We build handling equipment for factories. Customers still move pallets and shelf carts between store and line with hand trucks, and they ask for a driverless truck that shares the aisles with people.

1. We need a laser-guided, low-lift pallet truck. It reverses under a load, lifts it, carries it and sets it down. Volume is 300 a year.
2. Payload is 1,500 kg, centred 600 mm from the fork heel.
3. It enters EUR pallets from the 800 mm end. They are 1,200 mm long, with two openings 100 mm high and 227.5 mm wide beside a 145 mm centre block. The carts have the same openings. Loads must rise at least 80 mm clear of the floor, within 5 s.
4. Overall limits are 920 mm wide, 1,850 mm long, 2,100 mm high and 400 kg. It must turn within a radius of 1,650 mm.
5. It travels at 1.3 m/s or more empty and 0.9 m/s or more laden. Floors are concrete, with joints up to 2 mm high and short ramps up to 3 %.
6. If power fails, it must hold a full load on such a ramp. On the level it must stop from 1 m/s within 0.7 m.
7. It must meet ISO 3691-4 and leave no gap that traps fingers. Anyone must be able to stop it from either side.
8. It charges at our existing 48 V, 25 A docks. Their two brushes touch the truck's right flank (looking toward the fork tips), 32 mm apart and centred 366 mm above the floor. A full charge may take 2.5 h and must last 3 h of work.
9. A worn drive tyre must be changeable without opening the motor or gears.
10. Factory cost is to stay under EUR 14,000, with EUR 50,000 for all tooling. We are a plate and sheet fabricator with a small machine shop. We have no foundry and no large moulding press.

## Design

**What the floor has to carry**

I start with the wheels. The pallet fixes the forks: 170 wide and 550 over both, which leaves 32.5 mm inside and 25 mm outside in each opening. They are 1,220 long, with their tops at 85 when lowered, so 15 mm stays free under the pallet's deck.

The load rollers end up about 1,290 mm behind the drive wheel. The load centre lies 860 mm behind it, so two thirds of the payload, 9.8 kN, stands on the rollers. The other 4.9 kN stands on the front end.

Two driven wheels steered by their speed difference would be simple. They turn the truck about their own axle, though, and fixed fork rollers would be dragged sideways; swivelling rollers don't fit in a 70 mm fork. I take one steered drive wheel in the middle.

On that wheel and the rollers alone, the support is only about 130 mm wide each side at the load centre. A load centred 800 mm up would tip at 130/800 = 0.16 g. So two sprung casters go beside the drive wheel, 570 mm apart.

The drive unit must keep its grip over joints, so it slides on two posts against two springs of 268 N/mm each. The casters have 111 N/mm each. Under the rated load the front sinks 4,905/(2 × 268 + 2 × 111) = 6.5 mm of its 9 mm travel. The drive tyre then carries about 6 kN. The battery sits on the left, so the left caster spring gets a 2 mm shim.

**Lifting both ends alike**

The heel and the rollers must move together or the load tilts. A jack in each fork has no room. I put one cylinder at the heel and let a linkage do the rest. A rocker has a 225 mm lever pinned to the drive frame and a 48 mm crank. The crank pushes a rod, and the rod swings a roller arm 150 long with a 32 mm horn. Both ratios are 4.69, so the rollers drop as far as the heel rises. Upper links complete a parallelogram that keeps the forks level.

A pulled rod would be slimmer. With the arm pointing to the tip, however, its horn would have to hang 32 mm below a pivot that is only 30 mm above the floor.

With the forks up, the rollers stand closer to the load and each carries about 5.3 kN, so each rod is pushed with 5.3 × 4.69 = 25 kN. A 25 mm square bar 951 mm between pins buckles at about 75 kN. The crank's bush, 20 × 25, sees 25,000/500 = 50 MPa. I choose a POM-lined type rated at 70 MPa and grease it through its pin.

The arm pivot pulls the 6 mm fork channel 37 mm below its centroid. With the load's own bending that makes about 1.4 MN mm. On 15,400 mm³, plus the direct pull, this gives about 105 MPa, under a third of S355's yield. The fatigue life of the welds at the heel and the arm pivot isn't worked out yet, and must be before release.

The cylinder lifts payload and fork frame, about 15.9 kN. A 45 mm bore has 1,590 mm², so it needs 100 bar. A self-locking electric screw would deliver the same 500 W at perhaps 30 % efficiency and want a 1.7 kW motor. An 800 W, 3 l/min power pack does it at 31 mm/s. Its relief valve, sealed at 115 bar, also limits overload to about 10 %.

**A drive that turns inside a shallow body**

A motor beside the wheel is easier to make. It would push brake and encoder at least 35 mm further from the steering axis, and the body's front and the turning circle would grow with them. I put a frameless 850 W motor inside the 210 mm wheel; the unit then reaches 128 mm from the axis. This costs machining, and I save elsewhere for it.

Two gear stages, 85/20 and 87/17, give 21.75 to 1. At 3,000 rpm that is 1.5 m/s. Rated torque at the wheel is 55 N m, or 524 N at the tyre. Rolling at an assumed 2 % of the laden 18.1 kN takes 363 N. A 3 % ramp adds 544 N, and the 907 N total is inside the 1,571 N peak but above the rating, so ramps must stay short.

Turning the standing wheel takes about 0.65 × 6,000 × 0.070/4 = 68 N m. The 200 W servo, a 40 to 1 reducer and a 20 to 100 gear pair give 115 N m. A crossed roller bearing carries the wheel unit, and its open middle lets the motor leads rise on the steering axis, where they only twist. A dog meets hardened pins at 96 degrees, 6 past the working range.

The tyre is cast on a steel rim of its own. With the drive unit out, the leads of motor, brake and encoder freed and the drive plate, steering gear and hanger off, eight screws free the rim, and it slides over the brake. Motor and gears stay shut.

**Plate, sheet and one milled floor**

At 300 a year, with no foundry, both frames are mostly laser-cut S355, MIG-welded and painted. Only places that need it are machined. The lower frame is welded first and its deck's post seats are milled while nothing stands above them. Pivot holes are reamed after welding. Over each load roller the fork's 6 mm top is milled 3 mm deep from below, before it is bent. The lowered roller needs that room, and an opening right through would leave a gap of 3.5 mm at its sides.

The cover decides the tooling budget. An injection tool for a shell 750 wide and 800 high would swallow it, so cover and cap are vacuum-formed ABS, 3.4 thick, and routed. Only small pieces such as the grip pockets and the display housing are moulded. The low, exposed part is a 3 mm steel skirt.

Links, levers and tower stay at least 25 mm from the edges that they close on. The cylinder's eye stops 26 mm above its cap; with a rod 19 mm shorter it would come down to 7 mm. The raised rocker tube stops 26 mm under the cylinder's foot and ribs; ribs as low as the deck's underside would leave it 11 mm. That leaves 10 mm of each rib under the foot pin. At 115 bar it carries 9.1 kN on two sections of 100 mm², which is 46 MPa in shear. Plugged hand holes in the tower reach the pins behind it.

**Power, eyes and wires**

Lead-acid cells would not take a full charge in 2.5 h. A 48 V, 46 Ah lithium iron phosphate battery does, and weighs 24 kg. The lidar stands on a mast, with its window about 1.78 m up. Two safety scanners sit in the front corners at 80 mm, under a raised pallet, and look back along the flanks through slits. A contact edge runs round the bumper. A bought safety controller reads them with both stop buttons, and ramps the drives down before it removes their torque.

Fork sensor leads cross the lift in a slack loop and run in a conduit inside each fork. The hose goes to the cylinder foot, which only rocks.

**Building it**

Casters and electrics go into the painted frame first, then cylinder and fork frame, joined through the hand holes. The finished drive unit slides in from the front. Battery, console, mast, skirt and cover follow. For service the cover comes off after four screws and lifts off its hooks.

**Check against the brief**

- Payload: not shown yet. The sum gives 100 bar, but I estimate 106 bar with friction, only 8 % under the relief valve's 115, so it has to be proved under load.
- Pallet entry: met, with 25 mm at the tightest side and 15 mm above.
- Clear lift: met. The upper switch stops at 102 mm clear, and the springs take about 5 mm at the heel. Full stroke takes about 4 s.
- Size: met at 824 wide, 1,820 high and 1,662 long, with 8 mm more length at mid-lift.
- Turning radius: met at 1,472 mm.
- Mass: 350 kg estimated; to be weighed.
- Speed: met on the level, 1.5 m/s empty and 1 m/s laden.
- Climbing a 3 % ramp: within the motor's peak force; how long it can climb is to be tested.
- Floor joints: met at steady speed, but only 2.5 mm of drive travel is left when laden. A hard stop takes up part of that, so a joint met while braking can reach the bump stop. The shock on posts and deck has to be calculated, and the travel lengthened if they can't take it. I estimate that a 10 mm step at 1 m/s would bring a caster stem near yield, so such steps are barred.
- Ramp holding: met. The 8 N m brake gives 8 × 21.75/0.105 = 1,657 N against 544 N.
- Stopping: 1,657 N on 1,850 kg needs 1,850/(2 × 1,657) = 0.56 m once the brake has closed, which leaves 0.14 s for closing. Empty, I estimate that the rollers lift at 0.55 g, or 0.55 × 350 × 9.81 = 1,888 N, and the tyre slides at about 0.5 g. A 10 N m brake would pull 2,070 N and could lift them; 8 N m stays 12 % below. That margin is thin and needs a test. The brake's torque spread and closing time are to be tested.
- ISO 3691-4: missed. The scanners don't see the strip straight behind the forks. Before release a third safety scanner on the mast must watch that strip, and the model doesn't have it. Its height and tilt, its bracket, its cable's way through the mast and its inputs on the safety controller have to be worked out; how low it sees behind the tips is to be tested. Until it is there, and afterwards wherever a load, carried or ahead, blocks its view, the safety controller holds fork-first travel to the standard's 0.3 m/s, and only in marked hazard zones. The rest of the standard is to be assessed.
- Finger gaps: missed, because the lowered forks stop 15 mm above the floor, and their tops come down to 2 mm above the load rollers, where a hand can reach in from below. The forks' tops are closed over the load rollers, and links, levers, tower, cylinder's eye and rocker tube keep their 25 mm. The safety controller stops the lowering for anyone whom the scanners see beside the forks, and behind them once the third scanner is there. A sinking load hides people from them, so loads are set down only in marked hazard zones, after a warning from the horn; the risk to feet that remains there is to be assessed. Both gaps stay open: the buyer has to be asked whether they may remain with these measures, and hasn't answered yet.
- Stop buttons on both sides: met, with one each side of the mast, 262 mm from the middle and about 1.16 m up.
- Charging: the dock's brushes are met by two contacts on the right flank, 32 mm apart and centred 366 mm up. 46 Ah at 25 A takes 1.8 h, met. Steady laden travel at about 550 W would last 4 h; to be tested.
- Tyre change: met, though the drive unit has to come out.
- Cost and tooling: not costed; parts, labour and tools have to be priced against both limits before release. Welded plate, formed covers and bought drives, sensors and power pack serve them.

design.py (build123d, millimetres) builds the pieces and their assembly, and ends with product, the parts list, where each made piece names the folder of its shop programs. Its other words: bodies: what moves as one, the first standing still; joins: how the copies of a body hold; joints: a tree, each at 0 in the pose drawn; stops: copies that meet at the end of a range; loops: pins that close a linkage; couples: gears, screws, belts and cables; rolls: how it runs on the floor; springs: their two ends; order: each copy with the way it comes from, and how far; show: about six seconds of the product at work; along: threaded on before the wire is fixed; carries: the load of its use; yearly: how many are made in a year; spec: the ratings, loads, sizes and flows of such a product; drives: what moves each axis; tools: tool points with their payload; unit: two parts of one bought reducer or screw; harnesses: wires and cables with their ends, holds and runs, cut to length. Part 1 of 5:

FILE: design.py
"""Slim laser-guided pallet truck, 1500 kg. x runs across it, y toward the fork tips; y = 0 is the back of the body."""
from functools import cache
from math import acos, asin, atan2, cos, degrees, dist, pi, radians, sin, tan

from build123d import *


# Plan of the body
HALF, FRONT, SEAM, SEAM_GAP = 375, -290, -90, 1
FRONT_R, CORNER_R, SIDE_DRAFT = 1100, 85, 3
BROW_Z, SLOPE = 1090, 16

# Cover, trim and cap
COVER_T, COVER_Z, CREASE_R = 3.4, 340, 8
LAND, FACET_H, FACET_Z, TONGUE_Z, TONGUE_HALF = 13, 20, 1028, 1044, 235
RECESS_HALF, RECESS_Z, RECESS_DEEP = 112, 645, 6
NOTCH = [(-157, COVER_Z - 15, 8), (-120, 402, 8), (SEAM + 10, 402, 8), (SEAM + 10, COVER_Z - 15, 8)]
GRIP_AT, GRIP_W, GRIP_H, GRIP_DEEP, GRIP_T = (-126, 905), 36, 190, 15, 2.5
TRIM_T, BOND, TRIM_RISE = 4, 0.2, ((-165, 1049), (SEAM, 1092))
SLEEVE_HOLE, SLEEVE_PLAY, SLEEVE_FLANGE, TRIM_STACK = 13, 0.2, 1, COVER_T + BOND + TRIM_T + 0.1
CAP_T, CAP_H, CAP_HALF, CAP_EDGE_R, CAP_DRAFT = 3.4, 20, 364, 12, 6
CAP_SCREW_X, CAP_SCREW_V = 318, (-45, -165)
STOP_AT = [(262, -104), (-262, -104)]
BUTTON_AT = [(150, -160), (165, -220), (200, -200)]
KEY_AT, GAUGE_AT = (-255, -205), (-180, -215)
PANEL_HOLE, GAUGE_D = 22.3, 52  # IEC 60947-5-1 panel hole
COVER_DROP, HOOK, HOOK_NIB, HOOK_ANGLE = 3.5, (6, 40), (1.5, 2.5), 12  # the cover lifts into a gap under the cap to unhook from the skirt

# Skirt, bumper and side plates
BASE_Z, BASE_T, BASE_OUT = 30, 10, 6
SKIRT_IN, SKIRT_T, SKIRT_TOP, WINDOW_X, WINDOW_TOP = 4, 3, 410, 215, 185
RAIL_T, RAIL_H, EDGE_T, EDGE_LEAD = 4, 40, 22, (12, 50)
SIDE_T, SIDE_TOP = 8, 1185
SCAN_Z = 80  # the scan plane lies 15 over the bumper, 10 over the caster wheels and 22 under a raised EUR pallet
SLIT_X, SLIT_Z = 312, (SCAN_Z - 15, SCAN_Z + 15)  # each scanner looks back along its flank through this slit
TURN_LAMP_AT, TURN_LAMP, LAMP_PEG = (-45, 1108), (58, 134), 40
CHARGE_AT, CHARGE_BLOCK, CONTACT, CONTACT_PITCH = (-58, 366), (108, 60, 10), (84, 14, 8), 32
BLOCK_SCREW_WELL = (10.5, 6)  # the heads lie 6 under the contact faces, out of the brush's reach
TAB, TAB_HOLE = (30, 50, 8), 35
COVER_SCREW_Z, TRIM_SCREW_ANGLE, SKIRT_SCREW_ANGLE = 490, 15, 7

# Mast and head
MAST_Y, MAST_W, MAST_D, MAST_T, MAST_R, MAST_TOP = -150, 120, 60, 5, 8, 1450
FOOT_T, FOOT_SCREWS, FOOT_WINDOW = 10, (94, 32), (66, 40)
HEAD_T, HEAD_Z, HEAD_TOP, HEAD_BACK, CROWN_T, LID_T = 3, 1420, 1670, -117, 6, 1.5
NOSE = [(-200, HEAD_Z), (-224, 1510), (-224, 1545), (-298, 1595), (-298, 1620), (-228, 1634), (-228, HEAD_TOP)]
LID_SCREWS = [(-128, 1470), (-128, 1650)]
CHEEK_VENT_W, CHEEK_VENTS = 12, [((-150, 1585), 84, 90), ((-159, 1621), 30, 0), ((-152, 1510), 32, -25)]  # middle, length and slant
SPOT_X, SPOT_D, SPOT_DEEP = 40, 76, 56
LIDAR_Y, LIDAR_PLATE, LIDAR_POSTS, LIDAR_SCREWS, SPACER_H = -172, (150, 132, 5), (102, 88), (60, 60), 10
DISPLAY, DISPLAY_Z, DISPLAY_TILT, DISPLAY_DEEP, DISPLAY_T = (250, 172), 1235, 8, 42, 3
SCREEN, PICTURE, SCREEN_SCREWS, DISPLAY_SCREWS = (243, 165, 16), (217, 136), (200, 124), (80, 110)
STATUS_Z, ANTENNA_Z, REAR_CAMERA_Z, CAMERA_SCREWS = 1358, 1400, 1300, 96
STUD_D = 12  # M12 x 1: the barrel of a switch, or the stud through which a lamp's or antenna's lead leaves

# Drive frame
WALL_T, PLATE_T, SHELF_T = 5, 10, 8
DECK_Z, DECK_T, DECK_GAP, WHEEL_WELL_R, WEB_FRONT = 260, 20, 152, 112, -260
SHELF_Z, TOP_SHELF_Z = 618, 1032
FLOOR_Z, DECK_TOP, BATTERY_Z, MAST_Z = BASE_Z + BASE_T, DECK_Z + DECK_T, SHELF_Z + SHELF_T, TOP_SHELF_Z + SHELF_T
INNER, RAIL_Z = HALF - SIDE_T, BASE_Z - 5
SCANNER_AT, SCANNER_TURN, SCANNER_Z, SCANNER_SCREWS, BRACKET_T = (288, -173), 45, SCAN_Z + 24, 94, 5
DECK_CABLE_AT, DECK_HOLDS = (250, -170), [(240, -40), (330, -130)]

# Lift linkage as (y, z), forks lowered; rocker and roller arm are square cranks of one ratio
STROKE, LEVER, CRANK, ARM, LINK_RISE = 120, 225, 48, 150, 380
HORN = ARM * CRANK / LEVER
ROLLER_D, ROLLER_W, ROLLER_HUB_D = 80, 92, 64
ROCKER, ARM_PIVOT = (60, 104), (1000, 30)
LEVER_ANGLE, ARM_ANGLE = degrees(asin(STROKE / 2 / LEVER)), degrees(asin((ROLLER_D / 2 - ARM_PIVOT[1]) / ARM))
LINK_T, LINK_R, LINK_PLAY, ARM_T, SHIM_T = 25, 18, 1, 15, 2
FINGER_GAP, LEVER_SLOT, LINK_SLOT, SHELF_NOTCH = 26, 198, 182, 55  # ISO 13854: links, levers and tower stay 25 clear of the edges that they close on
PIN_D, ROCKER_D, PIN_PLAY, AXLE_PLAY, END_PLAY = 20, 35, 0.04, 0.01, 0.8
BUSH_D, BUSH_L = {20: 23, 35: 39}, 20  # ISO 3547 wrapped bushes, on bare ground journals
CIRCLIP = {20: (19, 1.2)}  # DIN 471 groove diameter and ring thickness
ROD_THREAD, ROD_SPIGOT = (20, 1.5), (12, 15)
ROD_SQUARE, ROD_HEAD_L, ROD_HEAD_T, ROD_LAP, ROD_EYE_D, ARM_TUBE_D, ROCKER_TUBE = 25, 70, 20, 40, 31, 30, (50, 5)
CLEVIS_W, CLEVIS_H, CLEVIS_L, CLEVIS_THROAT, STUD_END = LINK_T + 18, 32, 62, 36, 88
NIPPLE_DEEP, GREASE_WAY = 8, 29
KEEPER, KEEPER_FLAT, KEEPER_PITCH = (56, 25, 6), 12.5, 34  # a keeper lies on a flat at each end of the rocker shaft
KEEPER_AT = (ROCKER[0], ROCKER[1] + KEEPER_FLAT + KEEPER[1] / 2)
KEEPER_SCREWS = [(KEEPER_AT[0] + s * KEEPER_PITCH / 2, KEEPER_AT[1]) for s in (1, -1)]
LUG_GAP = LINK_T / 2 + LINK_PLAY
PIVOT_GRIP, ARM_GAP = 2 * (LUG_GAP + PLATE_T), ROLLER_W + 2 * SHIM_T + END_PLAY
ARM_GRIP = ARM_GAP + 2 * ARM_T

# Fork frame, for an EUR pallet
FORK_X, FORK_W, FORK_L, FORK_H, FORK_TOP, FORK_T, FORK_R = 190, 170, 1220, 70, 85, 6, 9
TOWER_FRONT, TOWER_FACE, TOWER_T, TOWER_TOP, NOSE_L, NOSE_HALF, TIP_SENSOR_Z, TIP_SUNK = FINGER_GAP, 100, 20, 631, 105, 45, 56, 1
SPINE_D, HAND_HOLE_D, HAND_HOLES = 14, 100, [(100, 574), (100, 250)]
HEEL, HEEL_RIB_T, HEEL_RIB_TOP = TOWER_FACE + TOWER_T, 20, 240
CONDUIT_D, CONDUIT_L, CONDUIT_Z, LUG_DROP = 10, 1075, 66, 27
CONDUIT_X = FORK_X - FORK_W / 2 + FORK_T + CONDUIT_D / 2
BOSS_T, BOSS_FOOT, BOSS_ENDS, BOSS_Z = 15, (-70, 50), (-200, 120), (44, 57)  # the doubler at the arm's pivot: its foot and ends from the pin, and the heights of its ends
HEEL_RIB_X = FORK_X + (PIVOT_GRIP + HEEL_RIB_T) / 2
BOSS_PIN_X, RIB_FACE = FORK_W / 2 - FORK_T - BOSS_T / 2, HEEL_RIB_X + HEEL_RIB_T / 2
SWITCH_Y, SWITCH_L, SWITCH_GAP, SWITCH_LEAD = -70, 42, 2, 3  # the right link's edge trips each switch this far before the piston lands
SWITCH_RECESS = (3 * STUD_D, 5)  # the metal-free zone round each lift switch's head

# Cylinder, along z from its foot pin
CYLINDER_Z, CYLINDER_L, BORE_D, BARREL_D, RAM_D = 295, 309, 45, 55, 28
BARREL_Z, PISTON_Z, PISTON_H, GLAND_H, PORT_Z, RAM_TOP = 45, 50, 26, 29, 27, 259  # the lowered eye stays 26 above the cap
GLAND_Z = PISTON_Z + PISTON_H + STROKE
CAP_RING, PISTON_RING, PISTON_RING_Z = (41, 2.5), (13, 2), PISTON_Z + 15  # O-rings as bore and cord
GLAND_THREAD, GLAND_THREAD_L, EYE_THREAD_L, EYE_DRILL_L, CYLINDER_GAP = 48, 14, 24, 27, BARREL_D / 2 + 1.5
PORT_THREAD, PORT_DEEP, PORT_FACE, PORT_FLAT = (14, 1.5), 15, 24, 28  # ISO 9974-1 port; its sealing face is a milled flat
UNION_L, ELBOW, ELBOW_TURN, BREATHER_Z = 52, (38, 12), 15, GLAND_Z - 1.5
RAM_AREA, RATED_BAR, RELIEF_BAR, PROOF_BAR = pi * BORE_D ** 2 / 4, 110, 115, 160  # the rated load takes 100 bar, and 106 with friction
CYLINDER_GRIP = 2 * (CYLINDER_GAP + PLATE_T)
PISTON_SEAL, WEAR_BAND, ROD_SEAL, WIPER, O_RING_Z = (4, 6), (14, 8), (21, 6), (31, 4), 6  # start and width of each groove

# Casters
CASTER_X, CASTER_Y, CASTER_TRAIL, CASTER_D, CASTER_W, CASTER_HUB_D, CASTER_WELL_R = 285, -78, 25, 70, 35, 56, 65
CASTER_T, CASTER_CROWN_T, CASTER_TOP, CASTER_DROP, CASTER_BUMP, SLEEVE_D = 5, 20, 95, 2, 10, 40
CASTER_TIGHT, STEM_PLAY = 0.02, 0.06  # stem and sleeve are pressed in hard; the sleeve's seat closes the upper bush a little
CASTER_NECK = (20, 27)  # half length and height of the fork where it crosses the scan plane: it swivels inboard of the scanner's view
B51104, THRUST_T, THRUST_D, CASTER_SHIM = (20, 35, 10), 4, 44, (30, 42, 2)  # a shim under the left spring carries the weight of battery and power pack
CASTER_SPRING = dict(wire=7, outer=45, active_coils=4, free_length=67, fitted_length=64)  # 111 N/mm
SHIMMED_SPRING = CASTER_SPRING | dict(fitted_length=CASTER_SPRING["fitted_length"] - CASTER_SHIM[2])
STEM_Z, THRUST_Z = CASTER_TOP - CASTER_CROWN_T, CASTER_TOP + B51104[2]
SLEEVE_Z = THRUST_Z + THRUST_T + CASTER_SPRING["fitted_length"]
CASTER_GRIP, STEM_GRIP = CASTER_W + 2 * (SHIM_T + CASTER_T) + END_PLAY, DECK_TOP + CASTER_DROP - END_PLAY - STEM_Z

# Wheel drive; z runs along the axle and x points up
DRIVE_Y, WHEEL_D, WHEEL_W, RIM_D, HUB_D = -140, 210, 70, 194, 180
RIM_FLANGE, RIM_SCREWS = (151, 23), (83, 8, 22.5)  # once the hanger is off, the rim slides over end plate and brake, with motor and gearbox shut
B608, B6201, NJ203, B6202, B6204, B61822 = (8, 22, 7), (12, 32, 10), (17, 40, 12), (15, 35, 11), (20, 47, 14), (110, 140, 16)
FAST_MODULE, MOTOR_TEETH, COUNTER_TEETH, FAST_Z, FAST_W = 1, 20, 85, -68, 12
SLOW_MODULE, SHAFT_TEETH, RING_TEETH, RING_Z, RING_W, RING_D = 1.5, 17, 87, -34, 20, 170
COUNTER = (FAST_MODULE * (MOTOR_TEETH + COUNTER_TEETH) / 2, 0)
BACKLASH = 0.08
WHEEL_BEARING_Z, MOTOR_BEARING_Z, COUNTER_BEARING_Z = (-3, 19), (-15, 62), (-52, -83)
CASE_Z, CASE_T, CASE_WALL, GEAR_COVER_T, PILOT_D = -72, 34, 14, 14, 36
HOUSING_D, HOUSING_END, STATOR_D, STATOR_Z, STATOR_L, AIR_GAP_D = 122, 62, 96, 4, 38, 56
END_PLATE_Z, END_PLATE_T, BRAKE_D, BRAKE_T, LEAD_Z = 59, 19, 94, 28, 49
END_PLATE_R, HANGER_HALF, HANGER_BOLT_Y, HANGER_DOWEL_Y, CABLE_WINDOW, CABLE_WINDOW_D = HOUSING_D / 2 + 5, 34, 26, 12, (108, 0), 34
LEAD_SEAL, LEAD_WAY, LEAD_BUNDLE, OUTBOARD_Z = (19, 10), 15.5, 10.5, CASE_Z - B608[2]
SHAFT_SEAL, SEAL_Z, LOCK_THREAD, LOCK_W = (15, 26, 7), -44, 108, 8.5
TIGHT, WARM_PLAY, REGISTER_PLAY, BOND_PLAY, FLOAT = 0.012, 0.05, 0.14, 0.03, 0.3  # the wheel bearings' seat is f6, and grows to size when warm
SHIELD_D, SHIELD_T, DOWEL_TIGHT, DOWEL_FREE, STATOR_PIN_Z = 188, 2, 3.98, 4.02, 16
V_RING, GREASE_AT, GREASE_Z, CASE_HALF = (6.5, 8), (57, 28), -45, 60  # V-ring type L: height and fitted width
HUB_END = CASE_Z + CASE_T + SHIELD_T + V_RING[1]
BRAKE_Z = END_PLATE_Z + END_PLATE_T
RING_SCREWS, NOSE_SCREWS, END_SCREWS, BRAKE_SCREWS, ENCODER_SCREWS = (77, 6), (27, 4, 45), (54.5, 4, 45), (42.5, 3, 60), (27, 2, 90)  # radius, count, start
MOTOR_KEY, COUNTER_KEY, BRAKE_KEY = (10, 3, 12), (15, 5, 10), (14, 5, 14)  # DIN 6885: shaft, width, length
KEY_Z, BRAKE_KEY_Z, RELEASE_SCREWS = FAST_Z + FAST_W / 2, BRAKE_Z + 8, (32, 2, 135)

# Steering and suspension
STEER_MODULE, STEER_TEETH, PINION_TEETH, STEER_Z, STEER_W, STEER_RANGE, REDUCER_RATIO = 2, 100, 20, 245, 20, 90, 40
PINION_X = STEER_MODULE * (STEER_TEETH + PINION_TEETH) / 2
SLEW, SLEW_SPLIT, SLEW_INNER_SCREWS, SLEW_OUTER_SCREWS = (80, 165, 22), 122, (48.5, 10), (74, 10, 18)  # crossed roller ring RU 124: its rings are counterbored from opposite sides
SLEW_Z, SLEW_SUNK, DRIVE_PLATE_T, CABLE_SLEEVE = STEER_Z + STEER_W + 4, 2, 15, (13, SLEW[0] + 2, 10)
DRIVE_TOP, SLEW_REGISTER = SLEW_Z + SLEW[2] - SLEW_SUNK + DRIVE_PLATE_T, SLEW[1] + 0.04
HANGER_Y, SEAT_D, REDUCER_H, SET_SCREW_Z, DOG_R = 36, 50, 76, 30, 90
REDUCER_SCREWS, SERVO_SCREWS, ANGLE_SCREWS = (45, 4, 45), (35, 4, 45), (31, 2, 90)
HOME_ANGLE, OUTPUT_D, ANGLE_SHAFT_D, SHAFT_FLAT, SERVO_H, ANGLE_H = 315, 16, 10, 1, 100, 45
STEER_STOP, STOP_PIN, STOP_PIN_HOLE = 96, (12, 40), 11.98
DOG_FOOT, DOG_TIP, DOG_W, DOG_H, DOG_RELIEF, DOG_SCREWS = (84, 96), 102, 26, 10, 2, [(DOG_R, 6.5), (DOG_R, -6.5)]
LIMIT_D, LIMIT_R, LIMIT_GAP = 8, 98, 1.2  # the steering switches have 11 free toward the slewing ring and the gear
POST_X, POST_D, POST_PLAY, POST_BORE, POST_FOOT, POST_SPOT, POST_CAP_T, TIE_BOLT = 190, 35, 0.08, 18, (50, 5), (54, 1), 10, (16, 180)
GUIDE_D, GUIDE_COLLAR, DRIVE_DROP, DRIVE_BUMP = 48, 30, 3, 9  # the rated load takes 6 of the bump travel
DRIVE_SPRING = dict(wire=11, outer=68, active_coils=3, free_length=94, fitted_length=90)  # 268 N/mm
POST_Z, POST_TOP = DECK_TOP - POST_SPOT[1], DRIVE_TOP + GUIDE_COLLAR + DRIVE_SPRING["fitted_length"]
GUIDE_Z = (POST_Z + POST_FOOT[1] + DRIVE_DROP, POST_TOP - DRIVE_BUMP)

# Electrics as (x, z) of the middle, and width, height, depth
PANEL_T, PANEL_GAP = 5, 8
PANEL_Y = -WALL_T - PANEL_GAP - PANEL_T
UPPER_PANEL, LOWER_PANEL = ((120, 830), (470, 370)), ((0, 485), (310, 240))
COMPUTER, TRACTION_DRIVE, STEERING_DRIVE, CONVERTER = ((5, 850), (190, 80, 56)), ((-15, 715), (130, 80, 46)), ((125, 715), (96, 80, 36)), ((250, 715), (90, 80, 36))
FUSE_HOLDER, CONTACTOR, DISTRIBUTOR, BUZZER = ((-105, 545), (34, 70, 24)), ((-105, 450), (46, 66, 24)), ((25, 410), (120, 50, 24)), ((105, 500), (44, 44, 28))
SAFETY_UNIT = ((298, 490), (84, 110, 40))
SHELF_BAR_Y = -138.5
CHARGE_FUSE = ((25, SHELF_BAR_Y), (60, 22, 14))  # as (x, y): it lies on the battery shelf
BOARD_AT, BOARD, BOARD_LIFT = (235, 900), (190, 120, 1.6), 7
BOARD_HOLES = [(u, v) for u in (-90, 0, 90) for v in (-55, 55)]
BATTERY_AT, BATTERY, BATTERY_SCREWS = (-235, -105), (200, 170, 350), [(-55, -97), (55, -97)]
BATTERY_SOCKETS = dict(load=(10, 70, 38, "SB50"), charge=(-45, 40, 38, "SB50"), bus=(0, 135, 16, "M12 5"))
PACK_AT, PACK_SCREWS, PACK_PORT = (-285, 440), [(-30, 0), (30, 0)], (66, -18, 75)
LOOP_HOLE, GROMMET_D, MOUNT_H, CONTACT_SUNK, TERMINAL_H, POST_HOLE = (130, 335), 20, 4.5, 5, 4.5, 11
TIE_Y, TIE_DROP, TIE_PITCH = MAST_Y + FOOT_WINDOW[1] / 2, 24, 8
UPPER_UNITS, LOWER_UNITS = (COMPUTER, TRACTION_DRIVE, STEERING_DRIVE, CONVERTER), (FUSE_HOLDER, CONTACTOR, DISTRIBUTOR, BUZZER)
STUDS = {FUSE_HOLDER: dict(feed=(-4, 22), load=(0, -22)), CONTACTOR: dict(feed=(0, 20), load=(10, -20)), DISTRIBUTOR: dict(plus=(-48, -12), minus=(-48, 13)),
         CHARGE_FUSE: dict(cells=(-15, 0), contact=(15, 0))}
SOCKET_H, SOCKET_DOWN = 4, 13
SOCKETS = {  # place along the edge, top (1) or bottom (-1) edge, width, plug
    COMPUTER: dict(left=(-62, 1, 9, "SMA"), lidar=(-42, 1, 16, "RJ45"), panel=(-18, 1, 16, "RJ45"), ahead=(6, 1, 17, "USB-A"), pallet=(30, 1, 17, "USB-A"), right=(52, 1, 9, "SMA"),
                   bus=(84, 1, 10, "Micro-Fit 2x2"), battery=(-10, -1, 12, "JST XH 3")),
    TRACTION_DRIVE: dict(dc=(-30, -1, 18, "Powerpole 2"), motor=(2, -1, 26, "Powerpole 3"), brake=(28, -1, 8, "Micro-Fit 2x1"), encoder=(46, -1, 12, "Micro-Fit 2x3"),
                         bus=(40, 1, 16, "Micro-Fit 2x4")),
    STEERING_DRIVE: dict(dc=(-40, -1, 8, "Mini-Fit 2x1"), angle=(-24, -1, 12, "Micro-Fit 2x3"), limits=(-4, -1, 18, "Micro-Fit 2x5"), motor=(18, -1, 12, "Mini-Fit 2x2"),
                         encoder=(36, -1, 12, "Micro-Fit 2x3"), bus=(30, 1, 16, "Micro-Fit 2x4")),
    CONVERTER: dict(dc=(-10, -1, 8, "Mini-Fit 2x1"), out=(-32, 1, 12, "Micro-Fit 2x3")),
    DISTRIBUTOR: dict(traction=(-25, 1, 18, "Powerpole 2"), control=(15, 1, 8, "Micro-Fit 2x1"), steering=(42, 1, 8, "Mini-Fit 2x1"), pump=(-25, -1, 18, "Powerpole 2")),
    FUSE_HOLDER: dict(control=(10, 1, 8, "Mini-Fit 2x1")), CONTACTOR: dict(coil=(-14, -1, 10, "Micro-Fit 2x2")), BUZZER: dict(feed=(10, -1, 10, "JST XH 2")),
    SAFETY_UNIT: dict(link=(24, 1, 28, "Micro-Fit 2x8"), up=(-8, 1, 12, "JST XH 3"), down=(-30, -1, 12, "JST XH 3"), base=(14, -1, 34, "Micro-Fit 2x10")),
}
HEADERS = {  # Micro-Fit headers of the interface board: place along the edge, edge, nets from pin 1
    "J1": (-20, -1, "GND GND KEY_A +24V +24V KEY_B"),
    "J2": (-74, 1, "PC_24V CANH GND CANL"),
    "J3": (-76, -1, "DRIVE_24V CANH STO_A HALT GND CANL STO_B GND"),
    "J4": (-57, -1, "DRIVE_24V CANH STO_A HALT GND CANL STO_B GND"),
    "J5": (26, -1, "FORK_24V GND TIP_R FORK_24V GND TIP_L FORK_24V GND PALLET LAMP_24V HORN MAIN GND SAFE_24V MIRROR FORK_24V GND LADEN LIFT_OK PUMP LIFT_OK LOWER"),
    "J6": (66, -1, "MIRROR MAIN HALT STO_A CANH TEST_A CHAIN_A SAFE_24V LIFT_OK GND RESET STO_B CANL TEST_B CHAIN_B GND"),
    "J7": (-56, 1, "LAMP_24V SPOT LAMP_24V SPOT"),
    "J8": (18, 1, "GAUGE GND DESK_24V GND KEY_A KEY_B STOP_A CHAIN_A STOP_B CHAIN_B"),
    "J9": (-22, 1, "LAMP_24V TURN_R LAMP_24V TURN_L"),
    "J10": (42, 1, "TEST_A STOP_A TEST_B STOP_B DESK_24V START DESK_24V RESET DESK_24V PAUSE"),
    "J11": (-39, 1, "LAMP_24V RED GREEN BLUE"),
    "J12": (-40, -1, "BATTERY BUS"),
    "J13": (64, 1, "MAST_24V GND MAST_24V GND"),
}

ON_FLOOR = (Align.CENTER, Align.CENTER, Align.MIN)
HANGING = (Align.CENTER, Align.CENTER, Align.MAX)
SIDES = (1, -1)
CLEAR = {3: 3.4, 4: 4.5, 5: 5.5, 6: 6.6, 8: 9}  # ISO 273 clearance holes
CLINCH = {4: (5.4, 7.9), 5: (6.4, 8.7)}  # shank and body of self-clinching nuts
SUNK = {5: 5.5, 6: 6.5, 8: 8.5}  # counterbore depths


# ---------------------------------------------------------------- outlines that several pieces share

def polar(r, angle, about=(0, 0)):
    return about[0] + r * cos(radians(angle)), about[1] + r * sin(radians(angle))


def ring_of(r, count, start=0):
    return [polar(r, start + 360 * k / count) for k in range(count)]


def corners_of(w, h, about=(0, 0)):
    return [(about[0] + i * w / 2, about[1] + j * h / 2) for i in SIDES for j in SIDES]


def mirrored(*points):
    return [*points, *[(-p[0], *p[1:]) for p in reversed(points)]]


def outline(points, plane=Plane.XY):
    """A polygon; a third number rounds that corner."""
    with BuildSketch(plane) as sketch:
        with BuildLine():
            Polyline([p[:2] for p in points], close=True)
        make_face()
        for u, v, r in (p for p in points if len(p) == 3):
            fillet(sketch.vertices().sort_by_distance((u, v, 0))[0], r)
    return sketch.sketch


def half_section(*points):
    """Half of a round piece as (radius, z); a third number chamfers that corner."""
    corners = []
    for before, here, after in zip(points[-1:] + points[:-1], points, points[1:] + points[:1]):
        at = Vector(here[:2])
        corners += [at + (Vector(p[:2]) - at).normalized() * here[2] for p in (before, after)] if len(here) == 3 else [at]
    return outline([(p.X, p.Y) for p in corners], Plane.XZ)


def ring_section(bore, outside, height, edge=0):
    extra = (edge,) if edge else ()
    return half_section((bore / 2, 0, *extra), (outside / 2, 0, *extra), (outside / 2, height, *extra), (bore / 2, height, *extra))


def strap(a, ra, b, rb, plane=Plane.XY):
    """Two eyes and the tangents between them."""
    way, spread = degrees(atan2(b[1] - a[1], b[0] - a[0])), degrees(acos((ra - rb) / dist(a, b)))
    with BuildSketch(plane) as sketch:
        with BuildLine():
            first = ThreePointArc(polar(ra, way + spread, a), polar(ra, way + 180, a), polar(ra, way - spread, a))
            second = ThreePointArc(polar(rb, way - spread, b), polar(rb, way, b), polar(rb, way + spread, b))
            Line(first @ 1, second @ 0)
            Line(second @ 1, first @ 0)
        make_face()
    return sketch.sketch


def folded(points, t, r, plane):
    """The edge of a bent sheet: it lies to the left of the line through the points, with inner radius r."""
    line = [Vector(p) for p in points]
    ways = [(b - a).normalized() for a, b in zip(line, line[1:])]
    near, far = [], []
    for p, a, b in zip(line, ways[:1] + ways, ways + ways[-1:]):
        q, turn = p + Vector(0, 0, 1).cross(a + b) * (t / (1 + a.dot(b))), a.cross(b).Z
        radii = [(), ()] if abs(turn) < 1e-6 else [(r + t,), (r,)] if turn > 0 else [(r,), (r + t,)]
        near.append((p.X, p.Y, *radii[0]))
        far.append((q.X, q.Y, *radii[1]))
    return outline(near + far[::-1], plane)


def brow(y):
    """Height of the sloping joint under the cap."""
    return BROW_Z + (y - FRONT) * tan(radians(SLOPE))


def plan(inset, z=0, back=SEAM):
    """The body from above, set in from the cover's face, as far back as y = back."""
    draft, hub = radians(SIDE_DRAFT), (0, FRONT + FRONT_R)
    sweep = degrees(asin((HALF * cos(draft) + (hub[1] - SEAM) * sin(draft) - CORNER_R) / (FRONT_R - CORNER_R))) - SIDE_DRAFT
    corner = polar(FRONT_R - CORNER_R, sweep - 90, hub)
    start, middle, end = (polar(CORNER_R - inset, a, corner) for a in (sweep - 90, -45, -SIDE_DRAFT))
    rear = (end[0] + (back - end[1]) * tan(draft), back)
    with BuildSketch(Plane.XY.offset(z)) as sketch:
        with BuildLine():
            ThreePointArc((-start[0], start[1]), (0, FRONT + inset), start)
            for s in SIDES:
                ThreePointArc([(s * x, y) for x, y in (start, middle, end)])
            Polyline(mirrored(end, rear))
        make_face()
    return sketch.sketch


def on_side(s, y, z, inset=0):
    """A plane on the cover's right (s = 1) or left side; its z points out and its y up."""
    out = Vector(s * cos(radians(SIDE_DRAFT)), -sin(radians(SIDE_DRAFT)))
    at = Vector(s * (HALF + (y - SEAM) * tan(radians(SIDE_DRAFT))), y, z)
    return Plane(at - out * inset, x_dir=Vector(0, 0, 1).cross(out), z_dir=out)


def on_front(angle, z, inset=0):
    """The same on the curved front, so many degrees from its middle."""
    out = Vector(polar(1, angle - 90))
    return Plane(Vector(0, FRONT + FRONT_R, z) + out * (FRONT_R - inset), x_dir=Vector(0, 0, 1).cross(out), z_dir=out)


def facing(s, x, y, z):
    """An upright plane that looks to the right (s = 1) or left, at x from the middle."""
    return Plane((s * x, y, z), x_dir=(0, s, 0), z_dir=(s, 0, 0))


def on_nose(k):
    """The middle of the head's k-th front facet."""
    a, b = Vector(0, *NOSE[k]), Vector(0, *NOSE[k + 1])
    return Plane((a + b) / 2, x_dir=(1, 0, 0), z_dir=Vector(1, 0, 0).cross(b - a))


def creases(solid):
    """The edges where two faces meet at a blunt angle."""
    normals = {}
    for face in solid.faces():
        for edge in face.edges():
            normals.setdefault(edge, []).append(face.normal_at(edge @ 0.5))
    return [edge for edge, (a, *_, b) in normals.items() if 0.2 < a.dot(b) < 0.999]


def drilled_hole(d, depth):
    with BuildPart() as part:
        revolve(half_section((0, -depth - 0.3 * d), (d / 2, -depth), (d / 2, 0), (0, 0)), Axis.Z)
    return part.part


def circles(plane, d, places):
    with BuildSketch(plane) as sketch:
        with Locations(*places):
            Circle(d / 2)
    return sketch.sketch


BROW = Plane((0, 0, brow(0)), x_dir=(1, 0, 0), z_dir=(0, -sin(radians(SLOPE)), cos(radians(SLOPE))))
CAP, COVER_RIM = BROW.offset(0.5), BROW.offset(-COVER_DROP)
CONSOLE = CAP.offset(CAP_H)
MAST_FRONT = Plane.XZ.offset(MAST_D / 2 - MAST_Y)
MAST_BACK = Plane((0, MAST_Y + MAST_D / 2, 0), x_dir=(-1, 0, 0), z_dir=(0, 1, 0))
HEAD_HALF = MAST_W / 2
SCREEN_FACE = Plane.XY.offset(DISPLAY_DEEP).rotated((-DISPLAY_TILT, 0, 0))
DISPLAY_BACK = Plane(SCREEN_FACE.location.inverse())
AXLE = Plane((0, DRIVE_Y, WHEEL_D / 2), x_dir=(0, 0, 1), z_dir=(1, 0, 0))
HANGER_H = STEER_Z - WHEEL_D / 2
GREASE_PORT = Plane((GREASE_AT[0], CASE_HALF, GREASE_Z), x_dir=(1, 0, 0), z_dir=(0, 1, 0))
LEAD_PORT = Plane((HOUSING_D / 2 - LEAD_SEAL[1], 0, LEAD_Z), x_dir=(0, 1, 0), z_dir=(1, 0, 0))
HANGER_SEAT = Plane((END_PLATE_R, 0, END_PLATE_Z + END_PLATE_T / 2), x_dir=(0, 1, 0), z_dir=(1, 0, 0))
HANGER_SCREWS = [(x, s * y) for x, y in ((CASE_Z + CASE_T / 2, HANGER_Y), (HANGER_SEAT.origin.Z, HANGER_BOLT_Y)) for s in SIDES]
COVER_SCREWS = [polar(42, a) for a in (102, 180, 258)] + [polar(53, a, COUNTER) for a in (-90, -30, 30, 90)]
COVER_DOWELS = [polar(53, 0, COUNTER), polar(42, 141)]
DOG_EDGE = degrees(asin(DOG_W / 2 / LIMIT_R))
STEER_SWITCHES = [polar(LIMIT_R, HOME_ANGLE + a) for a in (-STEER_RANGE - DOG_EDGE, DOG_EDGE, STEER_RANGE + DOG_EDGE)]
STEER_STOPS = [polar(DOG_R, HOME_ANGLE + s * (STEER_STOP + degrees(asin((STOP_PIN[0] + DOG_W) / 2 / DOG_R)))) for s in SIDES]
LEVER_PIN, ROD_PIN = polar(LEVER, 180 - LEVER_ANGLE, ROCKER), polar(CRANK, 270 - LEVER_ANGLE, ROCKER)
LINK_FRONT, LINK_REAR = (LEVER_PIN[0], LEVER_PIN[1] + LINK_RISE), (ROCKER[0], ROCKER[1] + LINK_RISE)
TRIP = asin((STROKE / 2 - SWITCH_LEAD) / LEVER)
LIFT_SWITCH_AT = [(SWITCH_Y, LINK_FRONT[1] - s * ((SWITCH_Y - LINK_FRONT[0]) * tan(TRIP) + LINK_R / cos(TRIP))) for s in SIDES]
ROLLER, HORN_PIN = polar(ARM, ARM_ANGLE, ARM_PIVOT), polar(HORN, 90 + ARM_ANGLE, ARM_PIVOT)
ROD_L, ROD_ANGLE = dist(ROD_PIN, HORN_PIN), degrees(atan2(HORN_PIN[1] - ROD_PIN[1], HORN_PIN[0] - ROD_PIN[0]))
FOOT_PIN, EYE_PIN = (ROCKER[0], CYLINDER_Z), (ROCKER[0], CYLINDER_Z + CYLINDER_L)


def unit_screws(unit):
    (x, z), (w, h, _) = unit
    return corners_of(w + 12, h - 20, (x, z)) if h > 70 else [(x + s * (w / 2 + 6), z) for s in SIDES]


def panel_screws(panel):
    return corners_of(panel[1][0] - 20, panel[1][1] - 20, panel[0])


def gear_outline(module, teeth, z=0, internal=False):
    """20 degree involute teeth, one of them on +x; for an internal gear, the hole."""
    pitch = module * teeth / 2
    base, tip, root = pitch * cos(radians(20)), pitch + module * (1.25 if internal else 1), pitch - module * (0.85 if internal else 1.25)
    involute = lambda r: degrees(tan(acos(base / r)) - acos(base / r))
    half = lambda r: degrees((pi * module / 2 + (BACKLASH if internal else -BACKLASH)) / 2 / pitch) + involute(pitch) - involute(max(r, base))
    start = max(root, base)
    radii = (start, 0.6 * start + 0.4 * tip, tip)
    edges = []
    for k in range(teeth):
        a, b = 360 * k / teeth, 360 * (k + 1) / teeth
        for s in SIDES:
            edges.append(Edge.make_three_point_arc(*[polar(r, a + s * half(r)) for r in radii]))
            if root < base:
                edges.append(Edge.make_line(polar(root, a + s * half(root)), polar(base, a + s * half(base))))
        edges.append(Edge.make_three_point_arc(*[polar(tip, a + s * half(tip)) for s in (-1, 0, 1)]))
        edges.append(Edge.make_three_point_arc(polar(root, a + half(root)), polar(root, (a + b) / 2), polar(root, b - half(root))))
    return Pos(0, 0, z) * Face(Wire(edges))


def keyed_bore(d, key):
    """A bore with a DIN 6885 keyway on +x."""
    with BuildSketch() as sketch:
        Circle(d / 2)
        Rectangle(keyway_top(d, key), key, align=(Align.MIN, Align.CENTER))
    return sketch.sketch


def keyway_top(d, key):
    return d / 2 + 0.4 * key + 0.2


def key_seat(d, key, z):
    """The floor of a DIN 6885 key seat on a shaft's +x side."""
    return Plane((d / 2 - 0.6 * key, 0, z), x_dir=(0, 0, 1), z_dir=(1, 0, 0))


@cache
def parallel_key(key):
    _, width, length = key
    with BuildPart() as part:
        with BuildSketch():
            SlotOverall(length, width)
        extrude(amount=width)
    return part.part


def key_place(key, z):
    return key_seat(*key[:2], z).location


# ---------------------------------------------------------------- covers

def shoulder(inset, z, low, back):
    """The body's full section up to z, where a facet leads in to the land under the trim."""
    top = z + FACET_H - inset * tan(atan2(LAND, FACET_H) / 2)
    with BuildPart() as part:
        extrude(plan(inset, low, back), top - FACET_H - low)
        loft([plan(inset, top - FACET_H, back), plan(inset + LAND, top, back)], ruled=True)
    return part.part


@cache
def cover_form(inset, low=COVER_Z, back=SEAM):
    """The solid behind the cover's face, or behind a face parallel to it."""
    with BuildPart() as tongue:
        add(shoulder(inset, TONGUE_Z, low, back))
        split(bisect_by=Plane.XZ.offset(220))
        for s in SIDES:
            edge = on_front(s * degrees(asin(TONGUE_HALF / FRONT_R)), FACET_Z)
            split(bisect_by=Plane(edge.origin, z_dir=edge.z_dir + edge.x_dir * 0.4 * s + edge.y_dir * 0.5).offset(2 - inset), keep=Keep.BOTTOM)
    with BuildPart() as recess:
        with Locations((0, FRONT, RECESS_Z - 100)):
            Box(4 * RECESS_HALF, 40, 700, align=ON_FLOOR)
        for s in SIDES:
            split(bisect_by=Plane((s * RECESS_HALF, FRONT + RECESS_DEEP, 0), z_dir=(-s, -1.5, 0)).offset(-inset))
        split(bisect_by=Plane((0, FRONT, RECESS_Z), z_dir=(0, -3, 1)).offset(-inset))
        extrude(plan(inset + RECESS_DEEP), 1300, mode=Mode.SUBTRACT)
    with BuildPart() as part:
        add(shoulder(inset, FACET_Z, low, back))
        extrude(plan(inset + LAND, FACET_Z, back), 140)
        add(tongue.part)
        add(recess.part, mode=Mode.SUBTRACT)
        fillet([e for e in creases(part.part) if e.center().Y < back - 1], CREASE_R)
    return part.part


def cover_screws():
    return [on_side(s, SEAM - TAB_HOLE - 0.4, COVER_SCREW_Z) for s in SIDES]


def trim_screws():
    return [on_front(s * TRIM_SCREW_ANGLE, MAST_Z + TAB_HOLE, LAND - BOND - TRIM_T) for s in SIDES]


def skirt_screws():
    return ([on_side(s, SEAM - TAB_HOLE, DECK_TOP + TAB_HOLE, SKIRT_IN) for s in SIDES]
            + [on_front(s * SKIRT_SCREW_ANGLE, FLOOR_Z + TAB_HOLE, SKIRT_IN) for s in SIDES])


def make_front_cover():
    with BuildPart() as part:
        add(cover_form(0, back=SEAM - SEAM_GAP))
        add(cover_form(COVER_T, COVER_Z - 10, SEAM + 10), mode=Mode.SUBTRACT)
        split(bisect_by=COVER_RIM, keep=Keep.BOTTOM)
        extrude(outline(NOTCH, Plane.YZ), HALF + 1, both=True, mode=Mode.SUBTRACT)
        with BuildSketch(Plane.YZ), Locations(GRIP_AT):
            RectangleRounded(GRIP_W, GRIP_H, 8)
        extrude(amount=HALF + 1, both=True, mode=Mode.SUBTRACT)
        with BuildSketch(*cover_screws(), *trim_screws()):
            Circle(SLEEVE_HOLE / 2)
        extrude(amount=12, both=True, mode=Mode.SUBTRACT)
    return part.part


def make_trim():
    low, high = FACET_Z + FACET_H + 1, TONGUE_Z + FACET_H + 1
    with BuildPart() as land:
        extrude(plan(LAND - BOND, low), 150)
        split(bisect_by=COVER_RIM, keep=Keep.BOTTOM)
        extrude(outline(mirrored((TONGUE_HALF + 18, low - 1), (TONGUE_HALF - 4, high)), Plane.XZ), 300, both=True, mode=Mode.SUBTRACT)
        extrude(outline([*TRIM_RISE, (SEAM, low)], Plane.YZ), 400, both=True, mode=Mode.SUBTRACT)
    band = [f for f in land.faces() if abs(f.normal_at().Z) < 1e-3 and f.normal_at().Y < -0.01]
    with BuildPart() as part:
        for face in band:
            thicken(face, TRIM_T)
        with BuildSketch(*trim_screws()):
            Circle(SLEEVE_HOLE / 2)
        extrude(amount=12, both=True, mode=Mode.SUBTRACT)
    return part.part


def make_cover_hook():
    """Its back is bonded to the cover at z = 0; it rests on the skirt's edge at y = 0."""
    (thick, high), (drop, nib), throat = HOOK, HOOK_NIB, SKIRT_IN + SKIRT_T + 0.5 - COVER_T - BOND
    return upright_plate([(0, 0), (0, -throat), (-drop, -throat), (-drop, -throat - nib), (high, -throat - nib, 3), (high, 0)], thick)


def tub(width, height, r, deep, inset):
    """A drafted block under z = 0, set in from its sides."""
    with BuildPart() as part:
        with BuildSketch():
            RectangleRounded(width - 2 * inset, height - 2 * inset, r - inset)
        extrude(amount=inset - deep, taper=2)
    return part.part


def grip_form(inset):
    return tub(GRIP_W + 2 * GRIP_T, GRIP_H + 2 * GRIP_T, 8 + GRIP_T, GRIP_DEEP, inset)


def make_grip_pocket():
    with BuildPart() as part:
        add(grip_form(0))
        add(tub(GRIP_W + 16, GRIP_H + 16, 16, GRIP_T, 0))
        add(grip_form(GRIP_T), mode=Mode.SUBTRACT)
    return part.part


def cap_rim(inset, z):
    stretch = 1 / cos(radians(SLOPE))
    half, nose = CAP_HALF - inset, (FRONT + LAND - TRIM_T) * stretch
    radius = FRONT_R / stretch
    side = nose + radius - ((radius - inset) ** 2 - half ** 2) ** 0.5
    with BuildSketch(Plane.XY.offset(z)) as sketch:
        with BuildLine():
            ThreePointArc((-half, side), (0, nose + inset), (half, side))
            Polyline(mirrored((half, side), (half, -inset)))
        make_face()
        fillet(sketch.vertices().group_by(Axis.Y)[0], CORNER_R - 8 - inset)
        fillet(sketch.vertices().group_by(Axis.Y)[-1], 20 - inset)
    return sketch.sketch


def cap_form(inset, low=0):
    with BuildPart() as part:
        extrude(cap_rim(inset + low * tan(radians(CAP_DRAFT)), low), CAP_H - inset - low, dir=(0, 0, 1), taper=CAP_DRAFT)
        fillet(part.edges().group_by(Axis.Z)[-1], CAP_EDGE_R - inset)
    return part.part


def mast_opening():
    """Middle, width and length of the cap's hole round the upright mast."""
    lean = radians(SLOPE)
    return (0, (MAST_Y + (CAP_H - 1) * sin(lean)) / cos(lean)), MAST_W + 3, MAST_D / cos(lean) + 4


def make_top_cap():
    with BuildPart() as part:
        add(cap_form(0))
        add(cap_form(CAP_T, -2), mode=Mode.SUBTRACT)
        with BuildSketch():
            at, width, length = mast_opening()
            with Locations(at):
                RectangleRounded(width, length, MAST_R)
            with Locations(*STOP_AT, *BUTTON_AT, KEY_AT):
                Circle(PANEL_HOLE / 2)
            with Locations(GAUGE_AT):
                Circle(GAUGE_D / 2 + 0.2)
            with Locations([(s * CAP_SCREW_X, v) for s in SIDES for v in CAP_SCREW_V]):
                Circle(CLEAR[5] / 2)
        extrude(amount=CAP_H, mode=Mode.SUBTRACT)
    return part.part


def screw_sleeve(grip):
    """Takes the screw's squeeze; the plastic floats under its flange."""
    r, neck = SLEEVE_HOLE / 2 - 0.4, grip + SLEEVE_PLAY
    with BuildPart() as part:
        revolve(half_section((4.25, 0), (r, 0, 0.3), (r, neck), (8.5, neck), (8.5, neck + SLEEVE_FLANGE, 0.3), (4.25, neck + SLEEVE_FLANGE)), Axis.Z)
    return part.part


def make_cover_sleeve():
    return screw_sleeve(COVER_T)


def make_trim_sleeve():
    return screw_sleeve(TRIM_STACK)


def make_skirt():
    with BuildPart() as part:
        extrude(plan(SKIRT_IN, FLOOR_Z, SEAM - SEAM_GAP), SKIRT_TOP - FLOOR_Z)
        extrude(plan(SKIRT_IN + SKIRT_T, 0, 0), SKIRT_TOP, mode=Mode.SUBTRACT)
        for s in SIDES:
            edge = on_front(s * degrees(asin(WINDOW_X / FRONT_R)), 0)
            extrude(outline([(0, 0), (0, WINDOW_TOP, 15), (s * 300, WINDOW_TOP), (s * 300, 0)], edge), 300, both=True, mode=Mode.SUBTRACT)
        with BuildSketch(*skirt_screws()):
            Circle(5)
        extrude(amount=6, both=True, mode=Mode.SUBTRACT)
    return part.part


def make_bumper_rail():
    with BuildPart() as part:
        extrude(plan(-BASE_OUT - RAIL_T, 0, 0), RAIL_H)
        extrude(plan(-BASE_OUT, 0, 10), RAIL_H, mode=Mode.SUBTRACT)
        extrude(circles(on_front(EDGE_LEAD[0], EDGE_LEAD[1] - RAIL_Z), 16, [(0, 0)]), 20, mode=Mode.SUBTRACT)
    return part.part


def make_contact_edge():
    with BuildPart() as part:
        extrude(plan(-BASE_OUT - RAIL_T - EDGE_T, 0, 0), RAIL_H)
        fillet([e for e in part.edges() if e.center().Y < -1 and abs(e.center().Z - RAIL_H / 2) > 1], 15)
        extrude(plan(-BASE_OUT - RAIL_T, 0, 10), RAIL_H, mode=Mode.SUBTRACT)
    return part.part


def contact_studs():
    return [(CHARGE_AT[0], CHARGE_AT[1] + s * CONTACT_PITCH / 2) for s in SIDES]


def charge_screws():
    return [(CHARGE_AT[0] + u, CHARGE_AT[1]) for u in (-20, 38)]


def make_left_side_plate():
    with BuildPart() as part:
        extrude(outline([(SEAM, SLIT_Z[1], 8), (0, SLIT_Z[1]), (0, SIDE_TOP, 8), (SEAM, SIDE_TOP, 14)], Plane.YZ), SIDE_T / 2, both=True)
        extrude(circles(Plane.YZ, STUD_D + 0.5, [TURN_LAMP_AT]), SIDE_T, both=True, mode=Mode.SUBTRACT)
        extrude(circles(Plane.YZ, 8.5, [(TURN_LAMP_AT[0], TURN_LAMP_AT[1] - LAMP_PEG)]), SIDE_T, both=True, mode=Mode.SUBTRACT)
    return part.part


def make_side_sill():
    return upright_plate([(SEAM, FLOOR_Z), (0, FLOOR_Z), (0, SLIT_Z[0]), (SEAM, SLIT_Z[0], 8)], SIDE_T)


def make_right_side_plate():
    with BuildPart() as part:
        add(make_left_side_plate())
        with BuildSketch(Plane.YZ):
            with Locations(contact_studs()):
                Circle(9.2)
            with Locations(charge_screws()):
                Circle(5 / 2)
        extrude(amount=SIDE_T, both=True, mode=Mode.SUBTRACT)
    return part.part


# ---------------------------------------------------------------- mast and head

def make_mast():
    with BuildPart() as part:
        with BuildSketch(Plane.XY.offset(MAST_Z + FOOT_T)):
            with Locations((0, MAST_Y)):
                RectangleRounded(MAST_W, MAST_D, MAST_R)
                RectangleRounded(MAST_W - 2 * MAST_T, MAST_D - 2 * MAST_T, MAST_R - MAST_T, mode=Mode.SUBTRACT)
        extrude(amount=MAST_TOP - MAST_Z - FOOT_T)
        with BuildSketch(MAST_FRONT):
            with Locations(corners_of(*DISPLAY_SCREWS, (0, DISPLAY_Z))):
                Circle(5 / 2)
            with Locations((0, DISPLAY_Z)):
                Circle(12)
            with Locations((0, STATUS_Z)):
                Circle(STUD_D / 2)
        with BuildSketch(MAST_BACK):
            with Locations((0, REAR_CAMERA_Z)):
                Circle(10)
                with GridLocations(CAMERA_SCREWS, 0, 2, 1):
                    Circle(4 / 2)
        extrude(amount=-MAST_T, mode=Mode.SUBTRACT)
        with BuildSketch(Plane.YZ):
            with Locations((MAST_Y, ANTENNA_Z)):
                Circle(STUD_D / 2)
        extrude(amount=MAST_W, both=True, mode=Mode.SUBTRACT)
    return part.part


def make_mast_foot():
    with BuildPart() as part:
        with BuildSketch():
            RectangleRounded(MAST_W, MAST_D, MAST_R)
            RectangleRounded(*FOOT_WINDOW, 12, mode=Mode.SUBTRACT)
            with Locations(corners_of(*FOOT_SCREWS)):
                Circle(8 / 2, mode=Mode.SUBTRACT)
        extrude(amount=FOOT_T)
    return part.part


def make_head_cheek():
    """Welded to the mast in a jig, inside along the mast's top and down both its corners, so that lidar and camera keep their pitch."""
    with BuildPart() as part:
        edge = [NOSE[0], *[(*p, 5) for p in NOSE[1:-1]], NOSE[-1], (HEAD_BACK, HEAD_TOP), (HEAD_BACK, HEAD_Z)]
        extrude(outline(edge, Plane.YZ), HEAD_T / 2, both=True)
        with BuildSketch(Plane.YZ):
            with Locations(LID_SCREWS):
                Circle(CLINCH[4][0] / 2)
            for at, length, slant in CHEEK_VENTS:
                with Locations(at):
                    SlotOverall(length, CHEEK_VENT_W, rotation=slant)
        extrude(amount=HEAD_T, both=True, mode=Mode.SUBTRACT)
    return part.part


def make_head_front():
    with BuildPart() as part:
        extrude(folded(NOSE[::-1], 2, 3, Plane.YZ), HEAD_HALF, both=True)
        with BuildSketch(on_nose(0)):
            with GridLocations(2 * SPOT_X, 0, 2, 1):
                Circle(STUD_D / 2 + 0.25)
        with BuildSketch(on_nose(2)):
            Circle(10)
            with GridLocations(CAMERA_SCREWS, 0, 2, 1):
                Circle(CLINCH[4][0] / 2)
        extrude(amount=-3, mode=Mode.SUBTRACT)
    return part.part

def make_head_crown():
    with BuildPart() as part:
        extrude(outline(mirrored((HEAD_HALF + HEAD_T, NOSE[-1][0] - LIDAR_Y, 2), (HEAD_HALF + HEAD_T, HEAD_BACK - LIDAR_Y, 2))), CROWN_T)
        Hole(18)
        with Locations(corners_of(*LIDAR_POSTS)):
            Hole(5 / 2)
    return part.part


def make_head_lid():
    with BuildPart() as part:
        half = HEAD_HALF + HEAD_T
        edge = [(-half, HEAD_BACK - 20), (-half, HEAD_BACK + 2), (half, HEAD_BACK + 2), (half, HEAD_BACK - 20)]
        extrude(folded(edge, LID_T, 2, Plane.XY.offset(HEAD_Z)), HEAD_TOP - HEAD_Z, dir=(0, 0, 1))
        extrude(circles(Plane.YZ, 5, LID_SCREWS), MAST_W, both=True, mode=Mode.SUBTRACT)
    return part.part


def make_levelling_plate():
    """Set level by shims on its spacers, which are not drawn"""
    with BuildPart() as part:
        with BuildSketch():
            RectangleRounded(*LIDAR_PLATE[:2], 30)
        extrude(amount=LIDAR_PLATE[2])
        Hole(18)
        with Locations(corners_of(*LIDAR_POSTS) + corners_of(*LIDAR_SCREWS)):
            Hole(CLEAR[5] / 2)
    return part.part


def display_form(inset):
    with BuildPart() as part:
        add(tub(*DISPLAY, 14, 2 * DISPLAY_DEEP, inset))
        split(bisect_by=DISPLAY_BACK.offset(inset))
    return part.part


def make_display_housing():
    """Its rim lies on z = 0; its back leans against the mast."""
    posts = corners_of(*SCREEN_SCREWS)
    with BuildPart() as part:
        add(display_form(0))
        add(display_form(DISPLAY_T), mode=Mode.SUBTRACT)
        with Locations([(*at, -SCREEN[2]) for at in posts]):
            Cone(9, 7.5, DISPLAY_DEEP, align=HANGING)
        with Locations([(*at, -SCREEN[2] - DISPLAY_T) for at in posts]):
            Cone(6.5, 5, DISPLAY_DEEP, align=HANGING, mode=Mode.SUBTRACT)
        split(bisect_by=DISPLAY_BACK)
        with Locations(posts):
            Hole(CLEAR[4] / 2)
        for places, d in (([(0, 0)], 24), (corners_of(*DISPLAY_SCREWS), 6.2)):
            with Locations([DISPLAY_BACK.from_local_coords((*at, DISPLAY_T / 2)) for at in places]):
                Hole(d / 2)
    return part.part


# ---------------------------------------------------------------- bought units that show outside

def make_touch_panel():
    with BuildPart() as part:
        add(tub(*SCREEN[:2], 10.5, SCREEN[2], 0))
        Box(*PICTURE, 2, align=HANGING, mode=Mode.SUBTRACT)
        extrude(circles(Plane.XY.offset(-SCREEN[2]), 4, corners_of(*SCREEN_SCREWS)), 9, mode=Mode.SUBTRACT)
    return part.part


def make_touch_glass():
    with BuildPart() as part:
        with Locations((0, 0, -2)):
            Box(*PICTURE, 1.5, align=ON_FLOOR)
    return part.part


def make_lidar():
    with BuildPart() as part:
        revolve(half_section((0, 0), (56, 0), (56, 22), (48, 50), (40, 58), (0, 58)), Axis.Z)
        revolve(half_section((0, 58), (12, 58), (12, 120), (40, 120), (40, 129, 3), (0, 129)), Axis.Z)
        extrude(circles(Plane.XY, 5, corners_of(*LIDAR_SCREWS)), 10, mode=Mode.SUBTRACT)
    return part.part


def make_lidar_window():
    with BuildPart() as part:
        revolve(half_section((33, 58), (36, 58), (36, 120), (33, 120)), Axis.Z)
    return part.part


def make_spot_lamp():
    r = SPOT_D / 2
    with BuildPart() as part:
        revolve(half_section((0, -12), (STUD_D / 2, -12), (STUD_D / 2, 0), (r - 12, 0), (r - 2, 22), (r - 2, SPOT_DEEP - 14), (r, SPOT_DEEP - 14),
                             (r, SPOT_DEEP, 2), (r - 8, SPOT_DEEP), (r - 8, SPOT_DEEP - 6), (0, SPOT_DEEP - 6)), Axis.Z)
        with PolarLocations(r, 16):
            Box(16, 4, 2 * (SPOT_DEEP - 18), mode=Mode.SUBTRACT)
    return part.part


def make_spot_lens():
    r = SPOT_D / 2 - 8
    with BuildPart() as part:
        with BuildSketch(Plane.XZ):
            with BuildLine():
                Polyline((0, SPOT_DEEP + 6), (0, SPOT_DEEP - 6), (r, SPOT_DEEP - 6), (r, SPOT_DEEP - 2))
                TangentArc((0, SPOT_DEEP + 6), (r, SPOT_DEEP - 2), tangent=(1, 0))
            make_face()
        revolve(axis=Axis.Z)
    return part.part


def lamp_bar(width, height, deep, stud):
    with BuildPart() as part:
        with BuildSketch():
            RectangleRounded(width, height, 12)
        extrude(amount=deep)
        fillet(part.edges().group_by(Axis.Z)[-1], deep / 2)
        Cylinder(STUD_D / 2, stud, align=HANGING)
    return part.part


def make_status_lamp():
    return lamp_bar(108, 36, 20, 8)


def make_turn_lamp():
    with BuildPart() as part:
        add(lamp_bar(*TURN_LAMP, 6, 16))
        extrude(circles(Plane.XY, 8, [(0, -LAMP_PEG)]), -6)  # a peg against turning
    return part.part


def make_antenna():
    with BuildPart() as part:
        revolve(half_section((0, -8), (STUD_D / 2, -8), (STUD_D / 2, 0), (18, 0), (18, 6, 2), (12, 6), (12, 20), (0, 20)), Axis.Z)
        with Locations((0, 0, 30)):
            Sphere(18)
        with BuildSketch(Plane.ZX):
            with Locations((30, 0)):
                Circle(10)
        extrude(amount=130, taper=1)
        fillet(part.edges().sort_by(Axis.Y)[-1], 5)
    return part.part


def make_camera():
    with BuildPart() as part:
        with BuildSketch():
            SlotOverall(CAMERA_SCREWS + 12, 16)
        extrude(amount=3)
        with BuildSketch():
            RectangleRounded(84, 28, 10)
        extrude(amount=20)
        fillet(part.edges().group_by(Axis.Z)[-1], 2)
        extrude(circles(Plane.XY.offset(20), 11, [(-27, 0), (-6, 0), (27, 0)]), -1.5, mode=Mode.SUBTRACT)
        with GridLocations(CAMERA_SCREWS, 0, 2, 1):
            Hole(CLEAR[4] / 2)
    return part.part


def make_scanner():
    with BuildPart() as part:
        with BuildSketch():
            RectangleRounded(SCANNER_SCREWS + 12, 24, 4)
        extrude(amount=5)
        with Locations((0, 16, 40)):
            case = Box(80, 48, 80)
        fillet(case.edges().filter_by(Axis.Y).group_by(Axis.Z)[-1], 30)
        with Locations(Plane((0, -8, 42), z_dir=(0, -1, 0))):
            Cone(34, 28, 32, align=ON_FLOOR)
        with GridLocations(SCANNER_SCREWS, 0, 2, 1):
            Hole(CLEAR[5] / 2)
    return part.part


def panel_device(*head):
    """A 22 mm panel device: M22 x 1 neck and contact block under the given head."""
    with BuildPart() as part:
        revolve(half_section((0, -38), (9.5, -38), (9.5, -16), (11, -16), (11, 0), *head), Axis.Z)
    return part.part


def make_stop_button():
    return panel_device((11, 14), (20, 16), (20, 24, 2), (10, 28), (0, 29))


def make_stop_collar():
    with BuildPart() as part:
        revolve(half_section((11, 0), (30, 0), (30, 2), (16, 3), (15, 10), (11, 10)), Axis.Z)
    return part.part


def make_push_button():
    return panel_device((15, 0), (15, 9, 2), (11, 9), (11, 11, 1), (0, 11))


def make_key_switch():
    with BuildPart() as part:
        add(panel_device((15, 0), (15, 12, 2), (0, 12)))
        extrude(outline(mirrored((4, 12), (4, 17), (12, 20, 3), (12, 38, 6)), Plane.XZ), 1.5, both=True)
    return part.part


def make_battery_gauge():
    r = GAUGE_D / 2
    with BuildPart() as part:
        revolve(half_section((0, -30), (r - 1, -30), (r - 1, -12), (r + 0.6, -CAP_T - 0.1), (r, -CAP_T - 0.1), (r, 0), (r + 4, 0), (r + 4, 5, 2), (r - 2, 5), (r - 2, 3), (0, 3)), Axis.Z)
    return part.part


# ---------------------------------------------------------------- drive frame, a MIG weldment

def make_base_plate():
    with BuildPart() as part:
        extrude(plan(-BASE_OUT, 0, 0), BASE_T)
        with Locations((0, DRIVE_Y)):
            Hole(WHEEL_WELL_R)
        with Locations(mirrored((CASTER_X, CASTER_Y))):
            Hole(CASTER_WELL_R)
    return part.part
